We sell toys to children of six and up, and want a small driving figure for play on tables and play mats.
Please design a remote control toy robot: a goggle-eyed head with two ears, two claw arms, and two driven pods for feet.

1. Volume: 200,000 a year.
2. Packing: in any pose it stays within 135 mm wide, 110 mm long and 135 mm high. It weighs no more than 260 g.
3. Driving: forward, back and spinning on the spot, commanded by our existing 2.4 GHz hand transmitter. At least 0.15 m/s on a table, and able to climb the 1.5 mm edge of a mat.
4. A child will push it along or hold it back. That must not break the drive.
5. Posing by hand: the head turns at least 50 degrees each way, the ears swing at least 90 degrees and the arms at least 100. All stay where they are put. The claws turn, and carry up to 5 g, such as a folded paper card.
6. Eyes that light in several colours, songs, and dances performed by driving.
7. Supply of 3.7 V nominal, with 1.3 hours of play on a charge. It recharges within 90 minutes from our USB Micro-B lead, whose plug body is 10.6 x 8.5 mm.
8. Safety to ASTM F963. Head, arms and ears withstand a twist of 0.45 N m, and the head a child leaning on it with 50 N. The battery is reached only with a tool, and the fastener stays with its cover.
9. Looks: white and grey, with a dark face.
10. We are a toy maker with our own injection moulding shop. We have no paint line and no plastic welding. Assembly is by hand with screwdrivers.

**Design reasoning**

**1. What the brief loads**

- Weight: I estimate 230 g, or 2.26 N.
- Climbing a 1.5 mm edge: a 24 mm tyre meets it at acos(10.5/12) = 29 degrees. With all the weight on the two tyres, that takes 2.26 N x 12 mm x sin 29 = 13 N mm.
- Leaning child: 50 N on the head puts about 26 N on each pod, weight included, and at most 52 N on one pod if the child leans to a side.
- Twist: 0.45 N m at neck, shoulders and ears.

**2. Where the motors go**

Each pod needs its own motor, so that the robot can spin. I use a brushed 130 motor: 20.1 mm across, 15.1 over its flats, 25 long.

- *Both in the torso.* End to end they take 50 mm, against about 36 mm between the torso's inner ledges. Stacked, they take 30 mm of its 54.6 mm height, which speaker, board and cell need.
- *Across the pod.* Can, terminals and shaft need 25 + 3 + 9 = 37 mm, and the pod has 28 mm inside. Pods wider by 9 mm each would bring the robot to 136.8 mm, past the 135 allowed, before any play.
- *Lengthwise under the pod's front slope.* This needs a crown gear to turn the corner, but holds the width at 118.8 mm. I choose it.

**3. Gearing for a mat edge**

The train is 10:28 at the crown, then two spur stages of 8:28, all module 0.5. The ratio is 2.8 x 3.5 x 3.5 = 34.3.

- Speed: 5,800 rpm / 34.3 = 169 rpm, or 0.21 m/s.
- Torque per wheel: 0.0003 N m x 34.3 x 0.7 = 7.2 N mm rated. Two wheels give 14.4 against the 13 needed, and 62 at the current limit, which also covers a robot of 260 g.
- With one spur stage fewer, two wheels would give 4.1 N mm rated and could climb only at the current limit.

A crown gear loses mesh if it floats. The gear lid therefore backs it within 0.05 mm, at its pin and right behind the mesh.

Pinion, middle gear and drive wheel are acetal; crown and axle gear are nylon. Every mesh, and the clutch, then runs nylon on acetal, which wears better than like on like.

**4. A wheel that a child can force**

The axle gear's sleeve has 12 notches, and three spring pawls moulded in the wheel ride in them. They should let go at about 0.05 N m, still to be tested. That lies above the motor's 0.031 N m at its current limit, so driving alone should not slip the clutch. It holds the force at the last mesh to 0.05 / 0.007 = 7 N.

The axle is a plain 2 x 28 steel pin in blind holes of both pod shells. With 26 N on the tyre it bends to about 80 MPa (64 N mm / 0.785 mm³), or 160 MPa with 52 N, which is low for steel.

**5. Six wheels, no track**

The pods are rigid shells that look like tracks. Each has one rubber-tyred wheel near its middle and two free idlers. The rear idlers stand 1.5 mm higher, so the tyres still bear when the front idlers are on an edge of up to 2.4 mm. The shells clear the floor by 2 mm.

**6. Joints that stay put**

A plain plastic friction fit would live on a few hundredths of a millimetre, which moulding scatter uses up. I put a greased rubber ring of 1.5 mm cord in a 1.2 mm gap at each of the seven posed joints. A scatter of 0.05 mm changes its 0.3 mm squeeze by a sixth.

- **Neck:** a hollow flanged spigot hangs on ribs under the torso's split roof. Its lug stops it at 60 degrees each way and protects the eye leads.
- **Ears:** a headed peg is caught in the head's seam. The stop lug sees 0.45 / 0.0078 = 58 N over 13.6 mm², about 4 MPa in shear.
- **Shoulders:** there is no moulded stop. A forced arm lands on pod or head, so the stub's tongue is twisted only by ring friction.
- **Claws:** rigid, with a gap of about 9 mm. A 5 g card at the tip loads the shoulder with 0.005 x 9.81 x 49 = 2.4 N mm. I expect the ring to hold about 30.

**7. Carrying a leaning child**

The load runs from head to torso, side panels, hip posts and pods. The tyre stands 28 mm outboard of the hip seats, so 26 N makes 0.73 N m. Two rows of posts 10.75 mm apart take it as 68 N, or 34 N a post, and twice that with 52 N on one pod. Ribs spread this to the panel's rim, which sits in a groove with a wall on both sides.

**8. Power, sound and leads**

- A 300 mAh lithium polymer cell is taped into a bay in the back. The drives are limited to 0.43 A each; with sound, lamps and radio the peak is 1.2 A against the cell's steady 1.5 A.
- A resettable fuse holds 0.75 A, and the controller stops a motor stalled for 0.5 s.
- The slide switch either runs the robot or lets it charge, so no load disturbs the end of charge.
- The cover hooks in at its foot and has a waisted M2 screw. Its thread is turned through a 1.7 mm hole once and then can't drop back. It bites in a brass insert that is moulded into the torso rear, since setting one at assembly would take a hot iron.
- The 28 mm speaker is driven by a sound chip on the main board, and sounds through slots in the underside.
- Motor leads pass through a hollow hip boss of 5.4 mm bore, which also lets through their plugs, 5.2 mm across corners. Four eye leads pass through the neck with a slack loop and feed a red, a green and a blue LED, in one 5 mm package, behind each eye.

**9. How the pieces are made**

- Shells, panels, lids, cell cover, chest band, strips, toe caps, ears, claws, stubs and neck: injection moulded ABS. Main shell walls are 1.8 mm, with draft for the tool. Each colour is its own piece, since nothing is painted.
- Visor and eye cups: ABS from polished tools.
- Eye domes and light bar: moulded polycarbonate.
- Gears, wheels and idlers: moulded acetal or nylon.
- Tyres: moulded natural rubber.
- Main board and eye board: FR4, 1.2 mm thick.
- Bought: motors, capacitors, cell, foam tape, speaker, switch, lamps, sound chip, connectors, steel pins, rings, the cell cover's screw and insert, and 36 tapping screws of one size, 2.2 x 6.5.
- Fitted by their makers, since screwdrivers can neither press nor solder: your moulded pinions and the capacitors on the motors, leads and plugs on motors, speaker and cell, and all parts and leads on the boards.

**10. Assembly and service**

1. Stretch tyres on the wheels.
2. Load each inner pod shell with pins, axle, motor and gears. Close the gear lid, then add wheel, idlers, strip, toe cap and outer shell.
3. Put each stub through its side panel, close the arm round stub and claw, and screw panel to pod.
4. Stack domes, cups and eye board on the visor. Screw the neck under the lower head shell, then close the head round visor and ears.
5. Fit light bar, belly panel and chest band to the torso front.
6. Slide speaker, board, head and both sides into the torso rear, plug in the leads, and screw on the front.
7. Tape in the cell, plug it in and close the cover.

For service, the cell's plug is reached through a 22 mm hatch with the cell in place.

**11. Check against the brief**

- Volume: every plastic piece is moulded, which suits 200,000 a year. Cavities and cycle times of the tools, and the hours for driving 7.2 million screws a year, have still to be worked out.
- Size: 118.8 wide, about 95 long, and 121.6 high with the ears upright, within 135 x 110 x 135. Met.
- Mass: 230 g estimated; to be weighed.
- Driving and spinning: each pod runs both ways by itself, but the idlers must skid sideways in a spin; to be tested.
- Transmitter: the board's 2.4 GHz radio has still to be paired with yours; to be tested.
- Speed: 0.21 m/s, and about 0.18 with the cell at 3.3 V, against 0.15 asked. Met by calculation.
- Mat edge: torque (up to 62 N mm against 13) and clearance (2 mm against 1.5) suffice; tyre grip is to be tested.
- Forced wheels: clutch torque to be tested.
- Head 60 degrees each way against 50, ears 110 against 90, with the arms lowered out of their way: met.
- Arms: 120 degrees only with the head turned toward the arm. A head looking ahead stops the arm about 28 degrees above level, for a swing of about 58. **Missed** in that pose; it is the price of a wide head above close-set arms. The shoulders must move out until raised arms and claws pass outside the ears. A forced arm then swings over onto the pod's rear instead of stopping at the head, and the bending of the longer stubs has to be worked out.
- Holding a pose: ring friction to be tested.
- Claws: they turn. They can't close, so a 5 g card must be folded to wedge; to be tested.
- Lights and songs: the eyes' LEDs and cups, the sound chip and the speaker are in place with their leads; to be tested. Dances are timed, without encoders, so they will drift.
- Play time: 1.3 hours needs a mean of 0.23 A. Non-stop driving with sound takes about 0.5 A and lasts 0.6 hours. **Missed** for non-stop driving; mixed play is to be tested. Non-stop driving needs 0.5 A x 1.3 h = 650 mAh, so a cell with some reserve above that must go into a deeper bay, clear of its plug and the eyes' leads. Charging it within 90 minutes, taper included, takes more than the 0.5 A of a USB 2.0 port, so the supply behind your lead has to be checked.
- Charging: 0.3 A from USB into 300 mAh takes about an hour plus the taper; to be tested. The plug body has 0.2 mm above and below it in the recess.
- Twist, lean and ASTM F963: the stresses in ear lug and axle are low. Those in the neck's lug and screws, the shoulder stubs, and the side panels with their hip posts must be worked out before release; all to be tested.
- Battery access: tool needed and screw captive. Met.
- Colours: white and grey mouldings with a black visor. Met.
- Hand assembly with screwdrivers: met. Motors, speaker, cell and boards are bought with pinions, leads and plugs fitted, and the insert is moulded in by your own shop, which adds to price and moulding time. What is left is pushing, plugging, sticking and screwing. The 36 screws are a lot of driving.

The model below doesn't have the shoulders further out or the larger cell yet. I hold back its release for the shoulders, the cell bay with its charging, and the stresses still to be worked out, since they alter or may alter moulds or board.

design.py (build123d, millimetres) builds the pieces and their assembly, and ends with product, the parts list, where each made piece names the folder of its shop programs. Its other words: bodies: what moves as one, the first standing still; joins: how the copies of a body hold; joints: a tree, each at 0 in the pose drawn; holds_by: the pair that keeps a setting, or hand, or load; stops: copies that meet at the end of a range; couples: gears, screws, belts and cables; rolls: how it runs on the floor; cables: drawn only; order: each copy with the way it comes from, and how far; show: about six seconds of the product at work; along: threaded on before the wire is fixed; yearly: how many are made in a year; spec: the ratings, loads, sizes and flows of such a product; turn: leaves its place by turning; drives: what moves each axis; tools: tool points with their payload. Part 1 of 3:

FILE: design.py
"""Remote control toy robot: a goggle head, two claw arms and two driven pods.

The robot looks along -y and its left side is +x. Handed pieces are drawn for the left and mirrored.
The hand-held transmitter that is sold with it is a controller in a case of its own, and is left out with the USB lead.
"""

import math
from functools import cache

from build123d import *


# Mouldings
WALL = 1.8
THIN_WALL = 1.5
BED_WALL = 1.3  # round and under a recess
SUNK = 0.9  # ribs and posts run this close to the skin
RIB = 1.1
DRAFT = 1.5  # faces that show
CORE_DRAFT = 0.5  # ribs, posts and wells
PLAY, PRESS = 0.1, 0.04
RUN = 0.15  # greased holes that turn on steel
LAP_H = 1.2  # half lap in the seams
RING_CORD = 1.5  # greased friction rings of the posed joints
RING_GAP, RING_W, RING_LEAD = 1.2, 1.85, 0.35  # their grooves: a bore squeezes the cord, and its mouth is eased

# Tapping screws 2.2 x 6.5
SCREW_D, SCREW_L = 2.2, 6.5
PILOT_D, CLEAR_D, POST_D = 1.8, 2.5, 4.4
WELL_D, WELL_WALL, WELL_FLOOR = 4.9, 1.2, 1.4

# Pods: x from the pod's seam outward, y and z as in the robot
POD_X = 41.7
HUB_Y, HUB_Z, NOSE_R = 33.5, 13.2, 11.2
APEX = (7.5, 29.3, 14)
TAIL = (34.2, 13.8, 11.8)
POD = [(-HUB_Y, HUB_Z, NOSE_R), TAIL, APEX]
HUBS = [POD[0][:2], TAIL[:2]]
TREAD_X, PANEL_X, FRAME_X, HUB_X = 14.1, 15.8, 16.6, 17.7
POD_ROOM_X = PANEL_X - WALL
HUB_D, HUB_BEVEL = 12.4, 1.2
HUB_SLOT_W, HUB_SLOT_DEPTH, HUB_SLANT = 1.7, 0.6, 47
TREAD_EDGE, FRAME_FOOT, FRAME_TOP = 1.1, (1.5, 5.2), (2.7, 3.7)  # the frame's outer and inner edge, in from the tread
FRAME_TAB = [(13.5, 3.4), (16, 5.3), (32.5, 5.3), (35, 3.4)]  # along the front slope, and in from it
POD_JOINT_X = 4  # where the shells' screw wells meet their posts
STRIP_W, STRIP_Y, STRIP_Z, STRIP_RISE, STRIP_R, STRIP_BEVEL = 20.6, 37.4, (19, 46), 1.5, 2.2, 1.3
STRIP_FLANGE = (2.1, 3.2)  # depth under the tread
TOE_W, TOE_H, TOE_R, TOE_TILT, TOE_SUNK, TOE_LINES = 16.6, 17.2, 2.4, 18, 0.65, (83, 94.5)
TOE_FOOT, TOE_FLANGE = 5.1, (8.2, 9.15)  # the flange's radii
PEG_D, PEG_X, STRIP_PEGS, TOE_PEGS = 3, 8.5, (4, 6), (-30, 30)  # pegs behind strip and toe cap
HIP_SCREWS = [(-19.5, 23), (4.5, 34.5), (15.5, 32), (15.5, 22)]
HIP_TUBE, HIP_TUBE_D, HIP_BORE = (-11.5, 27.5), 8, 5.4  # way for the motor's leads
HIP_X = 22.6  # where the hip posts bear in the side panel

# Wheel drive: module 0.5, a crown stage of 10 to 28 and two spur stages of 8 to 28
MODULE, MOTOR_PINION_Z, PINION_Z, WHEEL_Z = 0.5, 10, 8, 28
CROWN_STAGE, STAGE = WHEEL_Z / MOTOR_PINION_Z, WHEEL_Z / PINION_Z
SHIFT, BACKLASH, ROOT_R = 0.4, 0.1, 0.15
TIP_R = {MOTOR_PINION_Z: 3.15, PINION_Z: 2.6, WHEEL_Z: 7.3}
CENTRES = MODULE * (PINION_Z + WHEEL_Z) / 2
TYRE_D, TYRE_W, TYRE_X, TYRE_STRETCH, TREAD_GROOVES = 24, 6, 6, 0.5, 24
RIM_D, RIDGE = 20, 0.5
AXLE, CROWN = (7, TYRE_D / 2), (9, 28.7)
AXLE_D, AXLE_L = 2, 28
GEAR_PIN_D, GEAR_PIN_L, PIN_FOOT_X, PIN_BOSS_D = 1.5, 18, -13.5, 4
MIDDLE_BOSS_X, AXLE_BOSS_X, WHEEL_SLOT = -4.5, -2, 22
CROWN_X = (-9, -2.7, -1.6, 1.1)  # hub's end, tooth roots, back, pinion's end
CROWN_R, CROWN_TOOTH_H = (6.9, 7.9), 1.1
CROWN_GAP, CROWN_PAD_W = 0.05, 3  # the lid backs the crown at its pin and right behind the mesh
MIDDLE_X = (-1.2, 0.7, 3.6)
AXLE_GEAR_X = (1, 3.5)
CLUTCH_D, CLUTCH_DEPTH, CLUTCH_NOTCHES = 7.2, 0.5, 12  # slip clutch: it lets go at about 0.05 N m
PAWLS, PAWL_GAP, PAWL_L, NOSE_TIP_R = 3, 0.2, 7.9, 0.3
SPOKE_W, SPOKE_ANGLE, CAP_D, CAP_T = 2.2, 79, 5.4, 1.2
LID_X, LID_T = 4.2, 1.4
LID_SCREWS = [(-7.5, 8), (25.3, 20.5)]
MOTOR_X, MOTOR_TILT, MOTOR_GAP = -6, 22, 12  # the gap runs from the crown's axis to the can
SADDLES, LID_RIBS = (3, 13.5), (5, 17)  # behind the can's face
LID_RIB_L, BACKING_GAP = 8, 0.2  # the outer shell backs the lid behind its ribs, so that the motor stays seated in a fall
PINION_L, PINION_GAP = 4.2, 2.2
IDLER_D, IDLER_W, IDLER_PIN_L = 9.4, 6, 24
IDLER_LIFT = 1.5  # the rear pair stands higher, so the tyres still bear with the front pair on an edge of 2.4
IDLERS = [(-30.5, IDLER_D / 2), (30, IDLER_D / 2 + IDLER_LIFT)]

# Torso, in the robot's own frame
TORSO_X, TORSO_EDGE = 23, 2.6
SEAM_Y, TORSO_BOTTOM, TORSO_TOP = -2, 13.2, 67.8
TORSO_R, NAPE_R, SEAM_R = 4.5, 6.5, 12  # corners of the side view
SOLE_Y, SOLE_Z, WAIST_Z, NAPE_Z, COLLAR_Z = (-24.6, 24), 18.2, 26, 60.8, 62.8  # their centres
CHEST_LEAN, CHEST_AT = 13, (-28.8, 47.3)
BACK_LEAN, BACK_AT = 15, (28.8, 47.3)
WINDOW_INSET, GROOVE_INSET, GROOVE_X, GROOVE_REACH = 2.5, 1.2, (19.85, 21.15), 38  # the groove holds the side panel
LEDGE_X, LEDGE_BREAK = 18.2, 7  # the groove's inner wall; on the floor it starts this far from the seam
CHIN_W, CHIN_Z, CHIN_DEPTH = 28, 21.3, 1.1
CHIN_END_Y = -17
PLATEAU_X, BOSS_X, BOSS_D = 24.5, 26.5, 15
PLATEAU = [(-21.5, 21.7, 3.2), (21.5, 21.7, 3.2), (26, 27.5, 3.2), (18.3, 59.5, 3.2), (-13.8, 60.3, 3.2), (-22.8, 26.5, 3.2)]
BAND_Z, BAND_T, BAND_LEG, BAND_SLOT = (47.7, 63.8), 1.3, 7.2, (5, 1.3, 49.7)
BELLY_W, BELLY_Z, BELLY_SUNK, BELLY_T = 35, 29.6, 1.1, 1.4
BAR_W, BAR_H, BAR_Z, BAR_FLANGE, BAR_BEVEL = 26, 3.8, 34.2, 1.1, 0.6
BAND_SCREWS = [(-14, 52), (14, 52)]
BELLY_SCREWS = [(-11, 43), (11, 43)]
FRONT_POST_L = 5.2
TORSO_SCREWS = [(-14.8, 60.3, -10), (14.8, 60.3, -10), (-15.2, 22, -16), (15.2, 22, -16)]  # x, z, y of the post's end
CHIN_PILOT_Y = -29.5  # where the lower pilots end
ROOF_WEBS, ROOF_WEB_Z = (-15.2, 15.2), 61.8  # they tie the upper screw posts to the roof
SPEAKER_Z, SPEAKER_RIBS, SOUND_SLOTS = 16.2, (-6.2, 6.2), (-8.4, -4, 0, 4, 8.4)
BOARD_Z, BOARD_T, BOARD_W, BOARD_Y = 26.4, 1.2, 30, (-28.5, 30.2)
BOARD_TOP = BOARD_Z + BOARD_T
RAIL_X, RAIL_Z, RAIL_Y, RAIL_LIP_Y = (13.9, 16.6), (25, 29.2), -7, 13  # rails carry the board's long edges, and lips hold their rear half down
GUIDE_X, GUIDE_REACH, GUIDE_LEAD = 12.2, 3.5, 1.2  # forked ribs catch its front edge
PORT_WALL, PORT_W, PORT_Z = 1, 21.6, (24.4, 33.3)  # recess for the switch and a USB Micro-B plug of 10.6 x 8.5
HATCH_Y, HATCH_W = BOARD_Y[1] + PLAY, 22
PORT_Y = HATCH_Y + PORT_WALL
BAY_W, BAY_Z, BAY_Y, BAY_WALL = 34, (34.6, 55.6), 12, 1.4
COVER_T, COVER_FOOT, COVER_TAB_W, COVER_SWING = 1.4, BAY_Z[0] + 0.2, 8, 1
COVER_SCREW, COVER_SEAT_Y, COVER_BOSS_D = (0, 60), 23, 7
COVER_RIBS, COVER_RIB_Z = (-7, 7), (42, 52)  # they back up the cell

# The cover's captive screw M2 x 6 and its nut, a brass insert that is moulded in
CAPTIVE_D, CAPTIVE_PITCH, CAPTIVE_L, CAPTIVE_THREAD_L, CAPTIVE_WAIST_D = 2, 0.4, 6, 2.5, 1.4
CAPTIVE_HOLE = 1.7  # the thread is turned through it once, and then can't drop back
NUT_D, NUT_L, NUT_CLEAR_D = 3, 3, 2.4
NUT_Y = COVER_SEAT_Y - WELL_FLOOR - CAPTIVE_THREAD_L  # the thread backs out into the wall behind the nut

# Places on the main board
USB_X, SWITCH_AT, LAMP_Y, LAMP_H, LAMP_PITCH, CHARGE_LAMP_X = -5, (5.3, 27.9), -21.6, 6, 2.54, 6.5
SOCKETS = {"left motor": (10, -14, 2), "right motor": (-10, -14, 2), "speaker": (0, -7.2, 2), "eyes": (0, 1.5, 4)}  # x, y, ways
CELL_SOCKET = (0, 22)
SOUND_CHIP_AT = (8, 6)
LEAD_HOLE, LEAD_HOLE_D, AERIAL_AT = (0, -13), 5.5, (-12.5, 9)  # the speaker's plug passes the hole
ZH_PITCH, ZH_W, ZH_H, ZH_MATED = 1.5, 3.5, 4.5, 5.4  # JST ZH
PH_PITCH, PH_L, PH_W, PH_H, PH_MATED = 2, 5.9, 4.5, 6, 8  # JST PH, 2 ways
PLUG_TOP = BOARD_TOP + ZH_MATED
LEAD_D, CELL_LEAD_D, AERIAL_L = 0.8, 1, 31  # AWG 28; AWG 26; a quarter wave at 2.4 GHz

# Head: origin on the neck's axis, level with the eyes
HEAD_Z, HEAD_TURN, NECK_SWING = 87.6, 56, 60
RIM_Y, STEP_Y, HEAD_BACK_Y, HEAD_BACK_R = -19.5, -16, 24.5, 5
RIM = (38.9, 19.7, 19.3)  # half width, height, corner radius
HEAD_FRONT = {1: (39.5, 20.4, 20), -1: (39.5, 19.7, 19.3)}  # above and below the seam
HEAD_BACK = {1: (36.6, 23.1, 17.5), -1: (36.6, 17.6, 15.5)}
CROWN_Z, CROWN_W = 21.2, 30.6
CROWN_GROOVES, GROOVE_W, GROOVE_DEPTH, GROOVE_START = (-8.8, -2.9, 2.9, 8.8), 1.5, 0.8, 17
NOSE_Z, NOSE_W = -16.1, 22.6
VISOR = [(-19.3, 0, 17), (-17.5, -14, 3), (-11.2, -15.6, -2.3), (11.2, -15.6, -2.3), (17.5, -14, 3), (19.3, 0, 17)]
VISOR_Y = (-18.4, -17, -16.1)  # face, flange, back
VISOR_RIBS = {1: (-12, 12), -1: (-5, 5)}
EYE_X, EYE_D, EYE_RING_D, EYE_RISE = 18.6, 23, 27.6, 4
EYE_FLANGE_D, EYE_FLANGE_T, EYE_WALL, EYE_THROAT_D = 25.4, 1.2, 1.2, 9.2
EYE_BOARD_Y, EYE_BOARD, EYE_BOARD_R = -8.5, (50, 20), 3
EYE_SCREWS, EYE_PADS = [(0, -6.5), (0, 6.5)], (-3, -1, 1, 3)
HEAD_SCREWS = [(-22, -1), (22, -1), (-22, 14), (22, 14)]
NECK_D, NECK_FLANGE_D, NECK_LUG_R, NECK_STOP_X, NECK_SCREW_X, COLLAR_D = 16, 21, 12.4, 11.6, 5.4, 21.4
NECK_BORE = NECK_D + 2 * RING_GAP
NECK_RIBS, NECK_RIB_Z = (-7.5, -3, 3, 7.5), 65.1  # under the roof; the neck turns in their tips and hangs on them
NECK_FLANGE_TOP, NECK_FLANGE_T = NECK_RIB_Z - 2 * PLAY, 1.6
FLANGE_T = 2  # of ears and shoulders

# Ears: origin where the hub meets the head
CHEEK_X, CHEEK_Y = 36.9, -13.4
EAR_Y, EAR_TILT, EAR_RANGE = -5, 28, (-5, 105)
EAR_HUB_D, EAR_HUB_T, EAR_T = 15.6, 4.4, 3.7
EAR = [(0, 0, 6.4), (0.6, 23, 4.9), (-0.3, 30.7, 3.3)]
EAR_RING_D, EAR_TIP = (8.4, 10.2), [(-8, 32.5), (8, 19.5), (8, 40), (-8, 40)]  # groove in the hub; raised tip
EAR_PEG_D, EAR_FLANGE_D, EAR_LUG_R, LUG_ANGLE, EAR_STOP_T = 9, 13, 8.8, 60, 2.3
EAR_BORE = EAR_PEG_D + 2 * RING_GAP
EAR_PAD_W, EAR_PAD_T = 15, 1  # bearing inside the cheek

# Arms: origin on the shoulder's axis, in the forearm's middle
ARM_X, SHOULDER = 36.5, (3, 55.5)
ARM_D, ARM_BACK, ARM_L, ARM_RING_Y, ARM_COLLAR_D = 14, 2.3, 27.5, -15.5, 12
ARM_LIFT, ARM_RANGE = {1: 14, -1: -16}, (-30, 90.5)  # from the pod up to the face, with the head turned toward the arm
STUB_D, STUB_FLANGE_D, TONGUE_W, TONGUE_T = 9, 13.4, 7.7, 4.2
CLAMP_X = (-2.4, 2.4)  # ribs on the stub's tongue
SLEEVE_X, SLEEVE_D = 21.3, 14.2  # inner end of the shoulder's bearing
ARM_SCREWS, WRIST_WALL, WRIST_D, WRIST_R = [(0, 0), (0, -17)], 2.2, 7.5, 0.3
WRIST_BORE = ARM_D - 2 * THIN_WALL
WRIST_RING_D, WRIST_HEAD_T, WRIST_BEAD_D, WRIST_BEAD_T = 8.5, 1.4, 10, 0.9
CUFF_D, CUFF_L, STEM_D = 9, 2, 7
JAW_Y, JAW_L, JAW_W, JAW_H, JAW_T = -8.2, 13.6, 15, 12.2, 2.7

# Bought units
MOTOR_D, MOTOR_FLATS, MOTOR_L, MOTOR_CAP, MOTOR_TABS = 20.1, 15.1, 25, 5, 3
MOTOR_SHAFT_D, MOTOR_SHAFT_L, MOTOR_BOSS_D, MOTOR_BOSS_H, MOTOR_TAB_X = 2, 9, 6.1, 1.6, 6.6
CELL_T, CELL_W, CELL_L, CELL_BOARD_L, TAPE_T = 6, 20, 31.5, 4.5, 0.5
SPEAKER_D, SPEAKER_H, SPEAKER_RIM, SPEAKER_RIM_H, SPEAKER_TRAY, SPEAKER_FLOOR, SPEAKER_CUP = 28, 5, 2, 0.6, 2.6, 22, 13.5
SWITCH_L, SWITCH_W, SWITCH_H, SWITCH_LEVER, SWITCH_TRAVEL, SWITCH_PITCH = 8.6, 4.4, 4.5, 4, 2, 2
USB_W, USB_H, USB_L, USB_OUT = 7.5, 2.5, 5, 0.7  # USB Micro-B, Amphenol 10118194


# ---------------------------------------------------------------- outlines and drafted features
def sin(angle):
    return math.sin(math.radians(angle))


def cos(angle):
    return math.cos(math.radians(angle))


def tan(angle):
    return math.tan(math.radians(angle))


def polar(centre, radius, angle):
    return centre[0] + radius * cos(angle), centre[1] + radius * sin(angle)


def bearing(a, b):
    return math.degrees(math.atan2(b[1] - a[1], b[0] - a[0]))


def level(axis, height):
    """The sketch plane across an axis. Its coordinates are (y, z) for X, (x, z) for Y and (x, y) for Z."""
    return {"X": Plane.YZ.offset(height), "Y": Plane.XZ.offset(-height), "Z": Plane.XY.offset(height)}[axis]


def outline(circles, inset=0.0):
    """Arcs and tangents round (u, v, radius) circles, anticlockwise. A negative radius is a hollow corner."""
    rings = [(Vector(u, v), r - inset) for u, v, r in circles]
    runs = []
    for (a, ra), (b, rb) in zip(rings, rings[1:] + rings[:1]):
        out = (b - a).normalized().rotate(Axis.Z, -math.degrees(math.acos((ra - rb) / (b - a).length)))
        runs.append((a + out * ra, b + out * rb, out.rotate(Axis.Z, 90)))
    edges = []
    for (_, start, way), (end, onward, _) in zip(runs[-1:] + runs, runs):
        edges += [Edge.make_tangent_arc(start, way, end), Edge.make_line(end, onward)]
    return Wire(edges)


def oblong(u0, u1, v0, v1, r=0.3):
    return [(u0 + r, v0 + r, r), (u1 - r, v0 + r, r), (u1 - r, v1 - r, r), (u0 + r, v1 - r, r)]


def slot(a, b, width):
    return [(*a, width / 2), (*b, width / 2)]


def barrel(width, v0, v1, r):
    """An oblong whose ends bulge by a degree, for a window that lies across a seam."""
    a, b, c, d = oblong(-width / 2, width / 2, v0, v1, r)
    bulge = (width / 2 - r) * tan(1)
    return [a, (0, v0 + 2 * r - bulge, 2 * r), b, c, (0, v1 - 2 * r + bulge, 2 * r), d]


def grown(circles, by):
    return [(u, v, r + by) for u, v, r in circles]


def tapered(axis, circles, *rows):
    """The outline lofted through (height, inset) rows."""
    return Solid.make_loft([level(axis, height) * outline(circles, inset) for height, inset in rows], ruled=True)


def drafted(axis, circles, tip, root, angle=CORE_DRAFT):
    """A rib or a pocket: true to its outline at the tip, wider at the root."""
    return tapered(axis, circles, (tip, 0), (root, -abs(tip - root) * tan(angle)))


def prism(axis, corners, start, end):
    face = level(axis, start) * Face(Wire.make_polygon(corners))
    return Solid.extrude(face, level(axis, end).origin - level(axis, start).origin)


def block(x0, x1, y0, y1, z0, z1):
    return Solid.make_box(abs(x1 - x0), abs(y1 - y0), abs(z1 - z0), Plane((min(x0, x1), min(y0, y1), min(z0, z1))))


def turned(axis, at, *rows):
    """A body of revolution through (height, diameter) rows."""
    way = -1 if axis == "Y" else 1
    corners = [(0, 0, way * rows[0][0]), *[(d / 2, 0, way * height) for height, d in rows], (0, 0, way * rows[-1][0])]
    return level(axis, 0).location * Location(at) * Solid.revolve(Face(Wire.make_polygon(corners)), 360, Axis.Z)


def pin(axis, at, d, start, end):
    return turned(axis, at, (start, d), (end, d))


def post(axis, at, tip, root, d=POST_D, angle=CORE_DRAFT):
    return turned(axis, at, (tip, d), (root, d + 2 * abs(tip - root) * tan(angle)))


def bore(axis, at, mouth, floor, d, taper=0.0):
    """A cored hole with a lead-in."""
    way = math.copysign(1, floor - mouth)
    return turned(axis, at, (mouth - way * 0.05, d + 0.7), (mouth + way * 0.3, d), (floor, d - taper))


def pilot(axis, at, mouth, floor):
    """The hole for a tapping screw."""
    return bore(axis, at, mouth, floor, PILOT_D, 2 * abs(floor - mouth) * tan(CORE_DRAFT))


def bush(axis, at, mouth, floor, d):
    """The seat of a pin or axle, true to size at its floor."""
    taper = 2 * abs(floor - mouth) * tan(CORE_DRAFT)
    return bore(axis, at, mouth, floor, d + taper, taper)


def split_bore(axis, at, d, start, end):
    """A bore across a seam, eased at the seam so that it closes over a rubber ring without pinching it."""
    a, b = [(at[0] + way * (d / 2 + RING_LEAD - 0.2), at[1], 0.2) for way in (1, -1)]
    return tapered(axis, [a, (*at, d / 2), b, (*at, d / 2)], (start, 0), (end, 0))


def well_tube(axis, at, end, mouth):
    """The tube of a screw well. Its end bears on the post of the other piece."""
    return post(axis, at, end, mouth, WELL_D + 2 * WELL_WALL)


def well(axis, at, end, mouth):
    way = math.copysign(1, mouth - end)
    seat = end + way * WELL_FLOOR
    return turned(axis, at, (end - way * 0.1, CLEAR_D), (seat, CLEAR_D), (seat, WELL_D), (mouth, WELL_D + 2 * abs(mouth - seat) * tan(CORE_DRAFT)))


def sector(axis, at, radii, angles, start, end):
    """A lug: part of a ring between two angles."""
    way = -1 if axis == "Y" else 1
    face = Face(Wire.make_polygon([(radii[0], 0, way * start), (radii[1], 0, way * start), (radii[1], 0, way * end), (radii[0], 0, way * end)]))
    return level(axis, 0).location * Location(at, angles[0]) * Solid.revolve(face, angles[1] - angles[0], Axis.Z)


def within(skin, *features):
    """Ribs and posts, trimmed where they run into a wall."""
    return [solid for feature in features for solid in (feature & skin).solids()]


def facing(origin, z_dir, x_dir=None):
    return Plane(origin=origin, x_dir=x_dir, z_dir=z_dir).location


def mirrored(part):
    with BuildPart() as other:
        add(mirror(part, Plane.YZ, mode=Mode.PRIVATE))
    return other.part


# ---------------------------------------------------------------- pods
FRONT_SLOPE = bearing(POD[0], APEX) + math.degrees(math.asin((APEX[2] - NOSE_R) / math.dist(POD[0][:2], APEX[:2])))
REAR_SLOPE = 180 - bearing(TAIL, APEX) + math.degrees(math.asin((APEX[2] - TAIL[2]) / math.dist(TAIL[:2], APEX[:2])))
MIDDLE = polar(AXLE, CENTRES, bearing(AXLE, CROWN) - math.degrees(math.acos(math.dist(AXLE, CROWN) / 2 / CENTRES)))
TOE = facing((0, -HUB_Y, HUB_Z), (0, -cos(TOE_TILT), -sin(TOE_TILT)), (1, 0, 0))
POD_FLOOR = HUB_Z - NOSE_R


def on_front_slope(along, depth):
    return polar(polar(HUBS[0], NOSE_R - depth, 90 + FRONT_SLOPE), along, FRONT_SLOPE)


def on_rear_slope(along, depth):
    return polar(polar(TAIL, TAIL[2] - depth, 90 - REAR_SLOPE), along, 180 - REAR_SLOPE)


def by_motor(back, up):
    """A place so far behind the crown's axis along the motor, and so far above the motor's axis."""
    return polar(polar(CROWN, back, 180 + MOTOR_TILT), up, 90 + MOTOR_TILT)


def motor_place(side=1, x=0.0):
    return facing((side * (x + MOTOR_X), *by_motor(MOTOR_GAP, 0)), (0, cos(MOTOR_TILT), sin(MOTOR_TILT)), (0, -sin(MOTOR_TILT), cos(MOTOR_TILT)))


def pod_room(way, wall=WALL):
    lean = TREAD_X * tan(1)
    return tapered("X", POD, (-way * 2, wall - 2 * tan(1)), (way * (TREAD_X - wall + 0.3), wall + lean), (way * (PANEL_X - wall), wall + lean + 1.5))


def pod_skin(way):
    """Tread, raised frame, sunk panel and two mock hubs, slotted like screw heads."""
    with BuildPart() as skin:
        add(drafted("X", grown(POD, -TREAD_X * tan(1)), way * TREAD_X, 0, 1))
        fillet(skin.faces().sort_by(Axis.X)[-1 if way > 0 else 0].edges(), TREAD_EDGE)
        add(tapered("X", POD, (way * (TREAD_X - 0.3), FRAME_FOOT[0]), (way * (FRAME_X - 0.4), FRAME_TOP[0] - 0.5), (way * FRAME_X, FRAME_TOP[0])))
        add(tapered("X", POD, (way * PANEL_X, FRAME_FOOT[1]), (way * (FRAME_X + 0.1), FRAME_TOP[1])), mode=Mode.SUBTRACT)
        tab = [(*on_front_slope(along, depth), 0.4) for along, depth in FRAME_TAB]
        add(tapered("X", tab, (way * (PANEL_X - 0.1), -0.9), (way * FRAME_X, 0)))
        for hub, slant in zip(HUBS, (-HUB_SLANT, HUB_SLANT)):
            add(turned("X", hub, (way * (PANEL_X - 0.1), HUB_D), (way * (HUB_X - HUB_BEVEL), HUB_D - 0.2), (way * HUB_X, HUB_D - 0.2 - 2 * HUB_BEVEL)))
            groove = slot(polar(hub, -HUB_D / 2, slant), polar(hub, HUB_D / 2, slant), HUB_SLOT_W)
            add(drafted("X", groove, way * (HUB_X - HUB_SLOT_DEPTH), way * (HUB_X + 0.1), 15), mode=Mode.SUBTRACT)
    return skin.part


def strip_plan():
    return barrel(STRIP_W, -STRIP_Y, STRIP_Y, STRIP_R)


def toe_plan():
    return barrel(TOE_W, -TOE_H / 2, TOE_H / 2, TOE_R)


def pod_openings(way):
    """Notches in the seam for strip, toe cap and wheels."""
    cuts = [tapered("Z", grown(strip_plan(), PLAY), (STRIP_Z[0], 0), (STRIP_Z[1], 0)), TOE * tapered("Z", grown(toe_plan(), PLAY), (3.5, 0), (13, 0))]
    for (y, _), ahead in zip(IDLERS, (3, 0.3)):  # the front one runs into the toe cap's
        cuts.append(drafted("X", oblong(y - IDLER_D / 2 - ahead, y + IDLER_D / 2 + 0.3, -1, 6), way * (IDLER_W / 2 + 0.2), -way * 2, 1))
    if way > 0:
        cuts.append(drafted("X", oblong(AXLE[0] - WHEEL_SLOT / 2, AXLE[0] + WHEEL_SLOT / 2, -1, 4.6), TYRE_X + TYRE_W + 0.4, -2, 1))
    return cuts


def pod_fittings(way):
    """What both shells have: pegs behind strip and toe cap, and the idlers' bosses."""
    root, depth = way * (POD_ROOM_X + 0.5), STRIP_FLANGE[1] + PLAY + PEG_D / 2
    pegs = [on_front_slope(STRIP_PEGS[0], depth), (APEX[0], APEX[1] + APEX[2] - depth), on_rear_slope(STRIP_PEGS[1], depth)]
    pegs += [polar(HUBS[0], TOE_FLANGE[0] - PLAY - PEG_D / 2, 180 + TOE_TILT + a) for a in TOE_PEGS]
    parts = [post("X", at, way * PEG_X, root, PEG_D) for at in pegs]
    parts += [drafted("X", slot((y, z), (y, POD_FLOOR), PIN_BOSS_D), way * (IDLER_W / 2 + 0.2), root) for y, z in IDLERS]
    return within(pod_room(way, 0.6), *parts)


def idler_bores(way):
    return [bush("X", at, way * (IDLER_W / 2 + 0.2), way * (IDLER_PIN_L / 2 + 0.2), AXLE_D + 0.05) for at in IDLERS]


def motor_ribs():
    """The outlines of the ribs that hold the motor's can down."""
    return [slot(*[by_motor(MOTOR_GAP + along, way * LID_RIB_L / 2) for way in (-1, 1)], RIB) for along in LID_RIBS]


@cache
def make_pod_outer_left():
    with BuildPart() as shell:
        add(pod_skin(1))
        add(pod_room(1), mode=Mode.SUBTRACT)
        add(tapered("X", POD, (-1, WALL / 2 - 0.05), (LAP_H + PLAY, WALL / 2)), mode=Mode.SUBTRACT)  # rebate
        add(pod_openings(1), mode=Mode.SUBTRACT)
        for hub in HUBS:
            add(turned("X", hub, (POD_ROOM_X - 0.1, 8.6), (HUB_X - HUB_SLOT_DEPTH - THIN_WALL, 7.6)), mode=Mode.SUBTRACT)
            add(post("X", hub, POD_JOINT_X, HUB_X - 1))
            add(pilot("X", hub, POD_JOINT_X, HUB_X - HUB_SLOT_DEPTH - THIN_WALL), mode=Mode.SUBTRACT)
        add(pod_fittings(1))
        add(idler_bores(1), mode=Mode.SUBTRACT)
        add([drafted("X", rib, LID_X + LID_T + BACKING_GAP, POD_ROOM_X + 0.5) for rib in motor_ribs()])  # backing of the gear lid
        axle_boss = TYRE_X + TYRE_W + RUN
        add(post("X", AXLE, axle_boss, POD_ROOM_X + 0.5))
        add(bush("X", AXLE, axle_boss, PIN_FOOT_X + AXLE_L + 2 * PLAY, AXLE_D + 0.05), mode=Mode.SUBTRACT)
    return shell.part


def motor_cradle():
    """Two slotted walls take the motor's bearings, and two saddles its can."""
    root, top = -POD_ROOM_X - 0.5, MOTOR_X + MOTOR_FLATS / 2
    front, rear = MOTOR_GAP - RIB / 2 - 0.15, MOTOR_GAP + MOTOR_L + RIB / 2 + 0.15
    with BuildPart() as cradle:
        for back, up in ((MOTOR_GAP + SADDLES[0], 9.9), (MOTOR_GAP + SADDLES[1], 5)):  # the leads pass above the second
            add(drafted("X", slot(by_motor(back, -9.9), by_motor(back, up), RIB), MOTOR_X - 3.5, root))
        can = motor_place() * pin("Z", (0, 0), MOTOR_D + PLAY, 0, -MOTOR_L)
        add(can & block(MOTOR_X - MOTOR_FLATS / 2, 20, -60, 60, 0, 60), mode=Mode.SUBTRACT)
        add(drafted("X", slot(by_motor(front, -6.4), by_motor(front, 6.9), RIB), top, root))
        add(drafted("X", slot(by_motor(rear, -5), by_motor(rear, 5), RIB), MOTOR_X + 1.5, root))
        seat = MOTOR_BOSS_D / 2 + PLAY / 2
        for start, end in ((-MOTOR_L - 2, -MOTOR_L), (0, 2.5)):
            add(motor_place() * tapered("Z", [(0, 0, seat), (0, 14, seat + 0.25)], (start, 0), (end, 0)), mode=Mode.SUBTRACT)
    return cradle.part


def gear_chamber():
    """The wall round the gears, open toward the motor."""
    room = [(1, 0, 3), (12.5, 0, 3), (*MIDDLE, 8.1), (*CROWN, 8.6), (*by_motor(MOTOR_GAP - 2.3, 6.4), 1)]
    root = -POD_ROOM_X - 0.5
    with BuildPart() as chamber:
        add(drafted("X", grown(room, RIB), LID_X, root))
        add(drafted("X", grown(room, -(LID_X - root) * tan(CORE_DRAFT)), root, LID_X), mode=Mode.SUBTRACT)
        gap = [(*by_motor(back, up), 0.3) for back, up in ((7, 6), (25, 6), (25, -10.2), (7, -10.2))]
        add(drafted("X", gap, root, LID_X), mode=Mode.SUBTRACT)
        add(block(-20, 20, -20, 30, -10, POD_FLOOR + WALL / 2 + 0.3), mode=Mode.SUBTRACT)
    return chamber.part


def pod_wells():
    return [well("X", hub, POD_JOINT_X, -HUB_X - 1) for hub in HUBS]


@cache
def make_pod_inner_left():
    root, hip = -POD_ROOM_X - 0.5, HIP_X - POD_X
    with BuildPart() as shell:
        add(pod_skin(-1))
        add(tapered("X", POD, (-0.5, WALL / 2 + 0.05), (LAP_H, WALL / 2 + PLAY)) - pod_room(-1))  # lip
        add(pod_room(-1), mode=Mode.SUBTRACT)
        add(pod_openings(-1), mode=Mode.SUBTRACT)
        add(tapered("X", oblong(AXLE[0] - WHEEL_SLOT / 2 + PLAY, AXLE[0] + WHEEL_SLOT / 2 - PLAY, POD_FLOOR + 0.05, POD_FLOOR + WALL), (-0.5, 0), (LID_X + LID_T, 0.06)))  # floor under the gears
        add(pod_fittings(-1))
        add(idler_bores(-1), mode=Mode.SUBTRACT)
        add([well_tube("X", hub, POD_JOINT_X, root) for hub in HUBS])
        add(pod_wells(), mode=Mode.SUBTRACT)
        # hip
        add([post("X", at, hip, -PANEL_X + 0.3) for at in HIP_SCREWS])
        add(post("X", HIP_TUBE, hip, -PANEL_X + 0.3, HIP_TUBE_D))
        add([pilot("X", at, hip, -POD_ROOM_X + 0.1) for at in HIP_SCREWS], mode=Mode.SUBTRACT)
        add(post("X", HIP_TUBE, hip - 0.1, -POD_ROOM_X + 0.1, HIP_BORE), mode=Mode.SUBTRACT)
        # gear case
        add(gear_chamber())
        add(motor_cradle())
        for at in LID_SCREWS:
            add(post("X", at, LID_X, root))
            add(pilot("X", at, LID_X, -POD_ROOM_X), mode=Mode.SUBTRACT)
        for at, tip, thrust, away in ((CROWN, CROWN_X[0] - RUN, None, 0), (MIDDLE, MIDDLE_BOSS_X, MIDDLE_X[0] - PLAY, -15), (AXLE, AXLE_BOSS_X, AXLE_GEAR_X[0] - PLAY, 225)):
            add(post("X", at, tip, root, PIN_BOSS_D))
            if thrust:
                add(drafted("X", slot(polar(at, 2, away), polar(at, 3.4, away), RIB), thrust, root))
            if at == AXLE:
                add(bush("X", at, tip, PIN_FOOT_X, AXLE_D + 0.05), mode=Mode.SUBTRACT)
            else:
                add(bore("X", at, tip, PIN_FOOT_X, GEAR_PIN_D - PRESS / 2), mode=Mode.SUBTRACT)
    return shell.part


def make_pod_outer_right():
    return mirrored(make_pod_outer_left())


def make_pod_inner_right():
    return mirrored(make_pod_inner_left())


def tread(depth):
    return tapered("X", POD, (-30, depth), (30, depth))


def strip_hollow():
    return tapered("Z", strip_plan(), (STRIP_Z[0], THIN_WALL - 0.2), (STRIP_Z[1], THIN_WALL + 0.3)) & tread(THIN_WALL - STRIP_RISE)


def make_pod_strip():
    with BuildPart() as strip:
        add(tapered("Z", strip_plan(), (STRIP_Z[0], 0), (STRIP_Z[1], 0.3)))
        add(tread(-STRIP_RISE), mode=Mode.INTERSECT)
        top = [f for f in strip.faces() if f.normal_at().Z > 0.5]
        chamfer([e for f in top for e in f.edges() if sum(e in g.edges() for g in top) == 1], STRIP_BEVEL)
        flange = oblong(-STRIP_W / 2 - 1.4, STRIP_W / 2 + 1.4, 2.4 - STRIP_Y, STRIP_Y - 2.4, 1)
        add(tapered("Z", flange, (STRIP_Z[0], 0), (STRIP_Z[1], 0.3)) & tread(STRIP_FLANGE[0]))
        add(tread(STRIP_FLANGE[1]), mode=Mode.SUBTRACT)
        add(strip_hollow(), mode=Mode.SUBTRACT)
    return strip.part


def make_toe_cap():
    face = NOSE_R - TOE_SUNK
    with BuildPart() as cap:
        add(tapered("Z", toe_plan(), (TOE_FOOT, 0), (NOSE_R, 0.15)) & pin("X", (0, 0), 2 * face, -TOE_W, TOE_W))
        for angle in TOE_LINES:
            add(pin("X", polar((0, 0), face + 0.25, angle), 1.1, -TOE_W, TOE_W), mode=Mode.SUBTRACT)
        flange = oblong(-TOE_W / 2 - 1.5, TOE_W / 2 + 1.5, -6.9, 6.9, 0.5)
        add(tapered("Z", flange, (TOE_FOOT, 0), (NOSE_R, 0.15)) & pin("X", (0, 0), 2 * TOE_FLANGE[1], -TOE_W, TOE_W))
        add(pin("X", (0, 0), 2 * TOE_FLANGE[0], -TOE_W, TOE_W), mode=Mode.SUBTRACT)
    return cap.part


@cache
def make_gear_lid_left():
    top = LID_X + LID_T
    plate = [(LID_SCREWS[0][0], 7.2, 3.1), (16, 7.2, 3.1), (*LID_SCREWS[1], 3.1), (*CROWN, 9.8), (*by_motor(MOTOR_GAP + LID_RIBS[1], 0), 5.5)]
    with BuildPart() as lid:
        add(drafted("X", plate, top, LID_X, 2))
        bosses = {CROWN: CROWN_X[3] + CROWN_GAP, MIDDLE: MIDDLE_X[2] + 0.2}
        add([post("X", at, tip, LID_X + 0.2, PIN_BOSS_D) for at, tip in bosses.items()])
        pad = slot(*[by_motor(sum(CROWN_R) / 2, way * (CROWN_PAD_W - THIN_WALL) / 2) for way in (-1, 1)], THIN_WALL)
        add(drafted("X", pad, CROWN_X[2] + CROWN_GAP, LID_X + 0.2))
        for rib in motor_ribs():
            add(drafted("X", rib, MOTOR_X + MOTOR_FLATS / 2, LID_X + 0.2, 1))
        for at in (CROWN, MIDDLE):  # blind, so the pins can't walk out
            add(bore("X", at, bosses[at], PIN_FOOT_X + GEAR_PIN_L + PLAY, GEAR_PIN_D + 0.05), mode=Mode.SUBTRACT)
        add(bore("X", AXLE, LID_X, top + 1, CLUTCH_D + 0.7), mode=Mode.SUBTRACT)
        add([pin("X", at, CLEAR_D, LID_X - 1, top + 1) for at in LID_SCREWS], mode=Mode.SUBTRACT)
    return lid.part


def make_gear_lid_right():
    return mirrored(make_gear_lid_left())


# ---------------------------------------------------------------- gears and wheels; their z is the pod's x
def involute(angle):
    return math.tan(angle) - angle


def half_tooth(teeth, shift, radius):
    """Half the angle that a tooth takes up at a radius, in radians."""
    base = MODULE * teeth / 2 * cos(20)
    thickness = MODULE * (math.pi / 2 + 2 * shift * tan(20)) - BACKLASH / 2
    return thickness / (MODULE * teeth) + involute(math.radians(20)) - involute(math.acos(min(base / radius, 1)))


def spur(teeth, start, end):
    """Involute teeth of 20 degrees with rounded roots; the first points along x."""
    shift = -SHIFT if teeth == WHEEL_Z else SHIFT
    pitch = MODULE * teeth / 2
    root, base, tip = pitch + MODULE * (shift - 1.25), pitch * cos(20), TIP_R[teeth]
    edges = []
    for k in range(teeth):
        def spot(radius, way, aside=0.0, tooth=k):
            return Vector(*polar((0, 0), radius, 360 * tooth / teeth + way * math.degrees(half_tooth(teeth, shift, radius) + aside / radius)), start)
        for way in (-1, 1):
            foot = spot(root + ROOT_R, way)
            edges += [
                Edge.make_tangent_arc(foot, foot - spot(base, way), spot(root, way, ROOT_R)),
                Edge.make_line(foot, spot(base, way)),
                Edge.make_three_point_arc(*[spot(r, way) for r in (base, (base + tip) / 2, tip)]),
            ]
        edges += [Edge.make_line(spot(tip, -1), spot(tip, 1)), Edge.make_line(spot(root, 1, ROOT_R), spot(root, -1, ROOT_R, k + 1))]
    return Solid.extrude(Face(Wire(edges)), (0, 0, end - start))


def crown_tooth():
    """At each radius the tooth is that of the rack which the pinion would run in."""
    sections = []
    for radius in (CROWN_R[0], sum(CROWN_R) / 2, CROWN_R[1]):
        rolling = radius / CROWN_STAGE
        pressure = math.acos(MODULE * MOTOR_PINION_Z / 2 * cos(20) / rolling)
        thickness = 2 * math.pi * radius / WHEEL_Z - 2 * rolling * half_tooth(MOTOR_PINION_Z, SHIFT, rolling) - BACKLASH
        z0, z1 = CROWN_X[1] - CROWN_TOOTH_H, CROWN_X[1] + 0.02
        low, high = [min(thickness / 2 + (z - MOTOR_X - rolling) * math.tan(pressure), 0.42 * 2 * math.pi * radius / WHEEL_Z) for z in (z0, z1)]
        sections.append(Wire.make_polygon([(radius, -low, z0), (radius, low, z0), (radius, high, z1), (radius, -high, z1)]))
    return Solid.make_loft(sections, ruled=True)


def make_motor_pinion():
    with BuildPart() as pinion:
        add(spur(MOTOR_PINION_Z, 0, PINION_L))
        add(bore("Z", (0, 0), 0, PINION_L + 1, MOTOR_SHAFT_D - PRESS), mode=Mode.SUBTRACT)
    return pinion.part


def make_crown_gear():
    hub, roots, back, end = CROWN_X
    with BuildPart() as gear:
        add(turned("Z", (0, 0), (hub, 3.7), (roots, 3.85), (roots, 2 * CROWN_R[1] + 0.2), (back, 2 * CROWN_R[1] + 0.2)))
        with PolarLocations(0, WHEEL_Z):
            add(crown_tooth())
        add(spur(PINION_Z, back, end))
        add(bore("Z", (0, 0), hub, end + 1, GEAR_PIN_D + RUN), mode=Mode.SUBTRACT)
    return gear.part


def make_middle_gear():
    start, step, end = MIDDLE_X
    with BuildPart() as gear:
        add(spur(WHEEL_Z, start, step))
        add(spur(PINION_Z, step, end))
        add(bore("Z", (0, 0), start, end + 1, GEAR_PIN_D + RUN), mode=Mode.SUBTRACT)
    return gear.part


CAP_Z = TYRE_W / 2 - CAP_T
PAWL_X = CLUTCH_D / 2 + PAWL_GAP + RIB / 2


def clutch_vee(tip_r):
    """The outline of a pawl's nose and of its notch: a right-angled V that points at the axle."""
    apex = CLUTCH_D / 2 - CLUTCH_DEPTH
    spread = PAWL_X - apex - RIB / 2 / sin(45)
    return [(apex + tip_r / sin(45), 0, tip_r), (PAWL_X, -spread, RIB / 2), (PAWL_X, spread, RIB / 2)]


def make_axle_gear():
    """It turns on the fixed axle; its notched sleeve reaches through the lid into the wheel."""
    start, face = AXLE_GEAR_X
    end = TYRE_X + TYRE_W - CAP_T - PLAY
    with BuildPart() as gear:
        add(spur(WHEEL_Z, start, face))
        add(turned("Z", (0, 0), (face, CLUTCH_D + 0.12), (end - 0.4, CLUTCH_D), (end, CLUTCH_D - 0.9)))
        with PolarLocations(0, CLUTCH_NOTCHES):
            add(tapered("Z", clutch_vee(ROOT_R), (TYRE_X - 0.4, 0.04), (end + PLAY, -0.01)), mode=Mode.SUBTRACT)
        add(bore("Z", (0, 0), start, end + 1, AXLE_D + RUN), mode=Mode.SUBTRACT)
    return gear.part


def wheel_rim(relief=0.0):
    """The tyre's seat, with a ridge that keeps the tyre on."""
    half, d = TYRE_W / 2, RIM_D + relief
    return turned("Z", (0, 0), (-half, d - 0.05), (-1, d), (0, d + 2 * RIDGE), (1, d), (half, d - 0.05))


def dished(wheel_half, hub_d, rim_d):
    """The two recesses that leave a wheel its hub, web and rim."""
    return [post("Z", (0, 0), way * 0.7, way * (wheel_half + 0.1), rim_d, 1) - post("Z", (0, 0), way * (wheel_half + 0.2), 0, hub_d, 1) for way in (1, -1)]


def make_drive_wheel():
    """Its spokes ride on the axle gear's sleeve. Its spring pawls click over the notches when a hand forces it."""
    half = TYRE_W / 2
    with BuildPart() as wheel:
        add(wheel_rim())
        add([post("Z", (0, 0), CAP_Z, way * (half + 0.1), RIM_D - 2 * THIN_WALL) for way in (1, -1)], mode=Mode.SUBTRACT)
        with PolarLocations(0, PAWLS, start_angle=SPOKE_ANGLE):
            add(tapered("Z", slot((1.5, 0), (RIM_D / 2 - 1.4, 0), SPOKE_W), (-half, 0.05), (CAP_Z, 0), (half, 0.02)))
        add(post("Z", (0, 0), CAP_Z, -half - 0.1, CLUTCH_D + 2 * PLAY), mode=Mode.SUBTRACT)
        add(post("Z", (0, 0), half, CAP_Z, CAP_D, 1))
        with PolarLocations(0, PAWLS):
            add(tapered("Z", slot((PAWL_X, 0), (PAWL_X, PAWL_L), RIB), (-half, 0.025), (CAP_Z, -0.025)))
            add(tapered("Z", clutch_vee(NOSE_TIP_R), (-half, 0.05), (CAP_Z, 0)))
        add(bore("Z", (0, 0), CAP_Z, TYRE_W, AXLE_D + 2 * RUN), mode=Mode.SUBTRACT)
    return wheel.part


def make_tyre():
    with BuildPart() as tyre:
        Cylinder(TYRE_D / 2, TYRE_W)
        fillet(tyre.edges().filter_by(GeomType.CIRCLE), 0.6)
        with PolarLocations(TYRE_D / 2 + 0.1, TREAD_GROOVES, start_angle=180 / TREAD_GROOVES):
            Cylinder(0.5, TYRE_W + 1, mode=Mode.SUBTRACT)
        add(wheel_rim(-TYRE_STRETCH), mode=Mode.SUBTRACT)
    return tyre.part


def make_idler():
    half = IDLER_W / 2
    with BuildPart() as idler:
        add(turned("Z", (0, 0), (-half, IDLER_D - 0.8), (0.4 - half, IDLER_D - 0.06), (0, IDLER_D), (half - 0.4, IDLER_D - 0.06), (half, IDLER_D - 0.8)))
        add(dished(half, 4.3, IDLER_D - 2.6), mode=Mode.SUBTRACT)
        add(bore("Z", (0, 0), -half, IDLER_W, AXLE_D + 0.2), mode=Mode.SUBTRACT)
    return idler.part


# ---------------------------------------------------------------- torso
def chest_y(z, depth=0.0):
    return CHEST_AT[0] + (z - CHEST_AT[1]) * tan(CHEST_LEAN) + depth / cos(CHEST_LEAN)


def back_y(z, depth=0.0):
    return BACK_AT[0] - (z - BACK_AT[1]) * tan(BACK_LEAN) - depth / cos(BACK_LEAN)


TORSO = [
    (SOLE_Y[0], SOLE_Z, TORSO_R), (SEAM_Y, TORSO_BOTTOM + SEAM_R, SEAM_R), (SOLE_Y[1], SOLE_Z, TORSO_R),
    (back_y(WAIST_Z, TORSO_R), WAIST_Z, TORSO_R), (back_y(NAPE_Z, NAPE_R), NAPE_Z, NAPE_R), (SEAM_Y, TORSO_TOP - SEAM_R, SEAM_R),
    (chest_y(COLLAR_Z, TORSO_R), COLLAR_Z, TORSO_R), (chest_y(WAIST_Z, TORSO_R), WAIST_Z, TORSO_R),
]


def layer(face_y, circles, outer, inner, angle=DRAFT):
    """An outline drawn along y between two depths under the chest or the back."""
    way = 1 if face_y is chest_y else -1
    middle = face_y(sum(c[1] for c in circles) / len(circles), inner)
    taper = 6 * tan(angle)
    slab = prism("X", [(face_y(0, outer), 0), (face_y(0, inner), 0), (face_y(80, inner), 80), (face_y(80, outer), 80)], -30, 30)
    return tapered("Y", circles, (middle - way * 12, -2 * taper), (middle + way * 6, taper)) & slab


@cache
def torso_skin(inset=0.0):
    with BuildPart() as skin:
        add(tapered("X", TORSO, (inset - TORSO_X, inset), (TORSO_X - inset, inset)))
        fillet([e for f in skin.faces().filter_by(Axis.X) for e in f.edges()], TORSO_EDGE - inset)
    return skin.part


def torso_window():
    return tapered("X", TORSO, (-60, WINDOW_INSET), (60, WINDOW_INSET))


def neck_bore():
    return split_bore("Z", (0, SEAM_Y), NECK_BORE, 60, 90)


def lens(x0, x1):
    """The room between two faces that lean together from the seam toward chest and back."""
    lean, front, rear = GROOVE_REACH * tan(CORE_DRAFT), SEAM_Y - GROOVE_REACH, SEAM_Y + GROOVE_REACH
    return prism("Z", [(x0 - lean, SEAM_Y), (x0, front), (x1, front), (x1 + lean, SEAM_Y), (x1, rear), (x0, rear)], 0, 80)


def torso_hollow():
    """The room, the side windows, the grooves behind them and the neck's bore."""
    room, grooves = [tapered("X", TORSO, (-30, inset), (30, inset)) for inset in (WALL, GROOVE_INSET)]
    ledge_break = block(-GROOVE_X[0], GROOVE_X[0], SEAM_Y - LEDGE_BREAK, SEAM_Y + LEDGE_BREAK, 0, SOLE_Z)
    cuts = [room & lens(-LEDGE_X, LEDGE_X), room & ledge_break, torso_window(), neck_bore()]
    return cuts + [grooves & lens(*sorted(side * x for x in GROOVE_X)) for side in (1, -1)]


def sound_slots():
    reach = SPEAKER_D / 2 - SPEAKER_RIM - 0.5
    cuts = []
    for x in SOUND_SLOTS:
        half = math.sqrt(reach**2 - x**2) - 0.8
        cuts.append(tapered("Z", [(x, SEAM_Y - half, 0.8), (x, SEAM_Y, 0.95), (x, SEAM_Y + half, 0.8), (x, SEAM_Y, 0.95)], (0, 0), (16, 0)))
    return cuts


def torso_lap(gap):
    """The inner half of the top and bottom walls, just behind the seam. It stops short of the neck."""
    x, inset, neck = LEDGE_X + gap, WALL / 2 + 0.05 - gap, NECK_BORE / 2 + 1.5 - gap
    lap = tapered("X", TORSO, (-x, inset), (x, inset)) & block(-30, 30, SEAM_Y - 0.5, SEAM_Y + LAP_H + gap, 0, 80)
    return lap - block(-neck, neck, -10, 10, 60, 80)

def speaker_ribs(way):
    """Slotted ribs for the speaker's rim; way is -1 in front and 1 behind."""
    top = SPEAKER_Z + SPEAKER_RIM_H + 0.5 + RUN
    with BuildPart() as ribs:
        for x in SPEAKER_RIBS:
            tip = SEAM_Y + way * math.sqrt((SPEAKER_D / 2 - 1.2) ** 2 - (abs(x) - RIB / 2) ** 2)
            add(drafted("Y", oblong(x - RIB / 2, x + RIB / 2, 12, SPEAKER_Z + 2.4), tip, way * 36))
        if way > 0:  # the ledge that the rim is glued to
            add(drafted("Y", oblong(*SPEAKER_RIBS, 12, SPEAKER_Z + 0.3), SEAM_Y + SPEAKER_D / 2 - SPEAKER_RIM - 0.4, 36))
        else:  # lead-in
            add(turned("Z", (0, SEAM_Y), (SPEAKER_Z - 0.4, SPEAKER_D - 2.6), (SPEAKER_Z, SPEAKER_D - 1.4), (top, SPEAKER_D - 1.4), (top + 0.4, SPEAKER_D - 2.6)), mode=Mode.SUBTRACT)
        add(pin("Z", (0, SEAM_Y), SPEAKER_D + 2 * PLAY, SPEAKER_Z, top), mode=Mode.SUBTRACT)
    return within(torso_skin(SUNK), *ribs.solids())


def board_rails():
    """They stand on the lower screw tubes, and hold the board while it is wired."""
    way_in = oblong(-BOARD_W / 2 - PLAY, BOARD_W / 2 + PLAY, BOARD_Z, BOARD_TOP + PLAY, 0.1)
    opened = (HATCH_Y - RAIL_Y) * tan(CORE_DRAFT)
    groove = tapered("Y", way_in, (RAIL_Y - 0.1, -opened - 0.5), (RAIL_Y + 1.5, -opened), (HATCH_Y, 0))
    above = prism("X", [(RAIL_Y - 1, BOARD_TOP - 0.3), (RAIL_LIP_Y + 1.5, BOARD_TOP), (RAIL_LIP_Y, BOARD_TOP + 0.9), (RAIL_LIP_Y, 35), (RAIL_Y - 1, 35)], -20, 20)
    return within(torso_skin(SUNK), *[drafted("Y", oblong(*sorted(side * x for x in RAIL_X), *RAIL_Z), RAIL_Y, 36) - groove - above for side in (1, -1)])


def board_forks():
    floor, mouth, top = BOARD_Y[0] - PLAY, BOARD_Y[0] + GUIDE_REACH, BOARD_TOP + 2 * PLAY
    throat = mouth - 1.5 * GUIDE_LEAD
    way_in = prism("X", [(floor, BOARD_Z), (throat, BOARD_Z), (mouth + 0.1, BOARD_Z - GUIDE_LEAD), (mouth + 0.1, top + GUIDE_LEAD), (throat, top), (floor, top)], -20, 20)
    ribs = [drafted("Y", oblong(x - RIB / 2, x + RIB / 2, BOARD_Z - 2.5, BOARD_TOP + 2.5), mouth, -36) for x in (-GUIDE_X, GUIDE_X)]
    return within(torso_skin(SUNK), *[rib - way_in for rib in ribs])


def roof_ribs(way, web_tip):
    """The neck's ribs, and the webs that tie the upper screw posts to the roof."""
    ribs = [drafted("Y", oblong(x - RIB / 2, x + RIB / 2, NECK_RIB_Z, TORSO_TOP), SEAM_Y, way * 36) - neck_bore() for x in NECK_RIBS]
    ribs += [drafted("Y", oblong(x - RIB / 2, x + RIB / 2, ROOF_WEB_Z, TORSO_TOP), web_tip, way * 36) for x in ROOF_WEBS]
    return within(torso_skin(SUNK), *ribs)


def chin_plan():
    return oblong(-CHIN_W / 2, CHIN_W / 2, 5, CHIN_Z, 2.5)


def chin_channel():
    """A shallow channel with bevelled sides runs from the chin under the belly."""
    x = CHIN_W / 2
    floor = tapered("X", TORSO, (-x - 1, -1), (CHIN_DEPTH - x, CHIN_DEPTH), (x - CHIN_DEPTH, CHIN_DEPTH), (x + 1, -1))
    return tapered("Y", chin_plan(), (-34, -0.9), (-30, 0.2), (CHIN_END_Y, 0.35)) - floor


def chin_bed():
    room = tapered("X", TORSO, (-30, CHIN_DEPTH + BED_WALL), (30, CHIN_DEPTH + BED_WALL))
    return within(torso_skin(SUNK), drafted("Y", grown(chin_plan(), BED_WALL), CHIN_END_Y + BED_WALL, -36) - room)


def belly_plan():
    return [(3 - BELLY_W / 2, BELLY_Z + 3, 3), (BELLY_W / 2 - 3, BELLY_Z + 3, 3), (BELLY_W / 2 - 0.8, BAND_Z[0] - 1.1, 0.8), (0.8 - BELLY_W / 2, BAND_Z[0] - 1.1, 0.8)]


def bar_plan():
    return slot(((BAR_H - BAR_W) / 2, BAR_Z), ((BAR_W - BAR_H) / 2, BAR_Z), BAR_H)


def front_post_end(at):
    return chest_y(at[1]) + FRONT_POST_L + (at in BELLY_SCREWS)


def chest_recesses():
    """Beds for the belly panel and the light bar, and cups for the posts of panel and band."""
    cuts = [layer(chest_y, grown(belly_plan(), PLAY), -1, BELLY_SUNK), layer(chest_y, grown(bar_plan(), BAR_FLANGE + PLAY), 0, BELLY_SUNK + BAR_FLANGE + 0.05)]
    return cuts + [post("Y", at, front_post_end(at), -36, POST_D + 2 * PLAY) for at in BAND_SCREWS + BELLY_SCREWS]


@cache
def make_torso_front():
    with BuildPart() as shell:
        add(torso_skin())
        add(block(-30, 30, SEAM_Y, 40, 0, 80), mode=Mode.SUBTRACT)
        add(torso_lap(0))
        add(torso_hollow(), mode=Mode.SUBTRACT)
        add(within(torso_skin(SUNK), layer(chest_y, grown(belly_plan(), 1.3), 1, BELLY_SUNK + THIN_WALL, -DRAFT), layer(chest_y, grown(bar_plan(), 2.5), 1, BELLY_SUNK + BAR_FLANGE + 1.3, -DRAFT)))
        for at in BAND_SCREWS + BELLY_SCREWS:
            add(within(torso_skin(SUNK), post("Y", at, front_post_end(at) + WELL_FLOOR, -36, POST_D + 2.6)))
            add(pin("Y", at, CLEAR_D, -36, -15), mode=Mode.SUBTRACT)
        for (x, low), (_, high, _) in zip(BAND_SCREWS, TORSO_SCREWS):  # gussets from the band's cups to the upper posts
            gusset = oblong(x - RIB / 2, x + RIB / 2, low + POST_D / 2, high)
            add(within(torso_skin(SUNK), drafted("Y", gusset, front_post_end((x, low)) + WELL_FLOOR - 0.2, -36)))
        add(chest_recesses(), mode=Mode.SUBTRACT)
        add(layer(chest_y, grown(bar_plan(), -0.2), 0, 5, 0), mode=Mode.SUBTRACT)  # lets the light through
        add(chin_bed())
        for x, z, end in TORSO_SCREWS:
            add(within(torso_skin(SUNK), post("Y", (x, z), end, -36)))
            add(pilot("Y", (x, z), end, chest_y(z, WALL + 0.3) if z > BOARD_Z else CHIN_PILOT_Y), mode=Mode.SUBTRACT)
        add(speaker_ribs(-1))
        add(board_forks())
        add(roof_ribs(-1, TORSO_SCREWS[0][2] - 0.3))
        add(chin_channel(), mode=Mode.SUBTRACT)
        for side in (1, -1):  # the neck's stops
            stop = oblong(side * NECK_STOP_X - 0.7, side * NECK_STOP_X + 0.7, NECK_FLANGE_TOP - NECK_FLANGE_T, TORSO_TOP)
            add(within(torso_skin(SUNK), drafted("Y", stop, SEAM_Y, -30)))
        add(sound_slots(), mode=Mode.SUBTRACT)
    return shell.part


def cover_plan():
    x, low, high = BAY_W / 2 + 0.9, COVER_FOOT, BAY_Z[1] + 0.5
    return [(1 - x, low + 1, 1), (x - 1, low + 1, 1), (x - 1, high - 1, 1), (6.5, high + 2.2, -2.2), (*COVER_SCREW, 3.8), (-6.5, high + 2.2, -2.2), (1 - x, high - 1, 1)]


def cover_bed_plan():
    """The bed is wider at the top, where the cover swings out."""
    return [(x, z + COVER_SWING / 5, r + 0.35) for x, z, r in cover_plan()]


def cover_cup_plan():
    return slot(COVER_SCREW, (COVER_SCREW[0], COVER_SCREW[1] + COVER_SWING), COVER_BOSS_D + 2 * PLAY)


def bay_plan():
    return oblong(-BAY_W / 2, BAY_W / 2, *BAY_Z, 1)


def port_plan():
    return oblong(-PORT_W / 2, PORT_W / 2, *PORT_Z, 1.5)


def cover_screw_way():
    """A slot, since the screw's tip rises as the cover swings out."""
    return tapered("Y", slot(COVER_SCREW, (COVER_SCREW[0], COVER_SCREW[1] + COVER_SWING), NUT_CLEAR_D), (NUT_Y, 0), (COVER_SEAT_Y, 0))


def back_recesses():
    """Cell bay, bed of its cover, recess for socket and switch, and screw wells."""
    cuts = [drafted("Y", bay_plan(), BAY_Y, 40), layer(back_y, cover_bed_plan(), -3, COVER_T), drafted("Y", port_plan(), PORT_Y, 40, 3)]
    cuts += [drafted("Y", cover_cup_plan(), COVER_SEAT_Y - WELL_FLOOR, 40), cover_screw_way()]
    return cuts + [well("Y", (x, z), end, 40) for x, z, end in TORSO_SCREWS]


def bay_hatch():
    """The gap in the bay's floor: the cover's tab hooks into it, and two fingers reach the cell's plug in it."""
    return drafted("Y", oblong(-HATCH_W / 2, HATCH_W / 2, BAY_Z[0] - 1.9, BAY_Z[0] + 1.2), HATCH_Y, BAY_Y - 3)
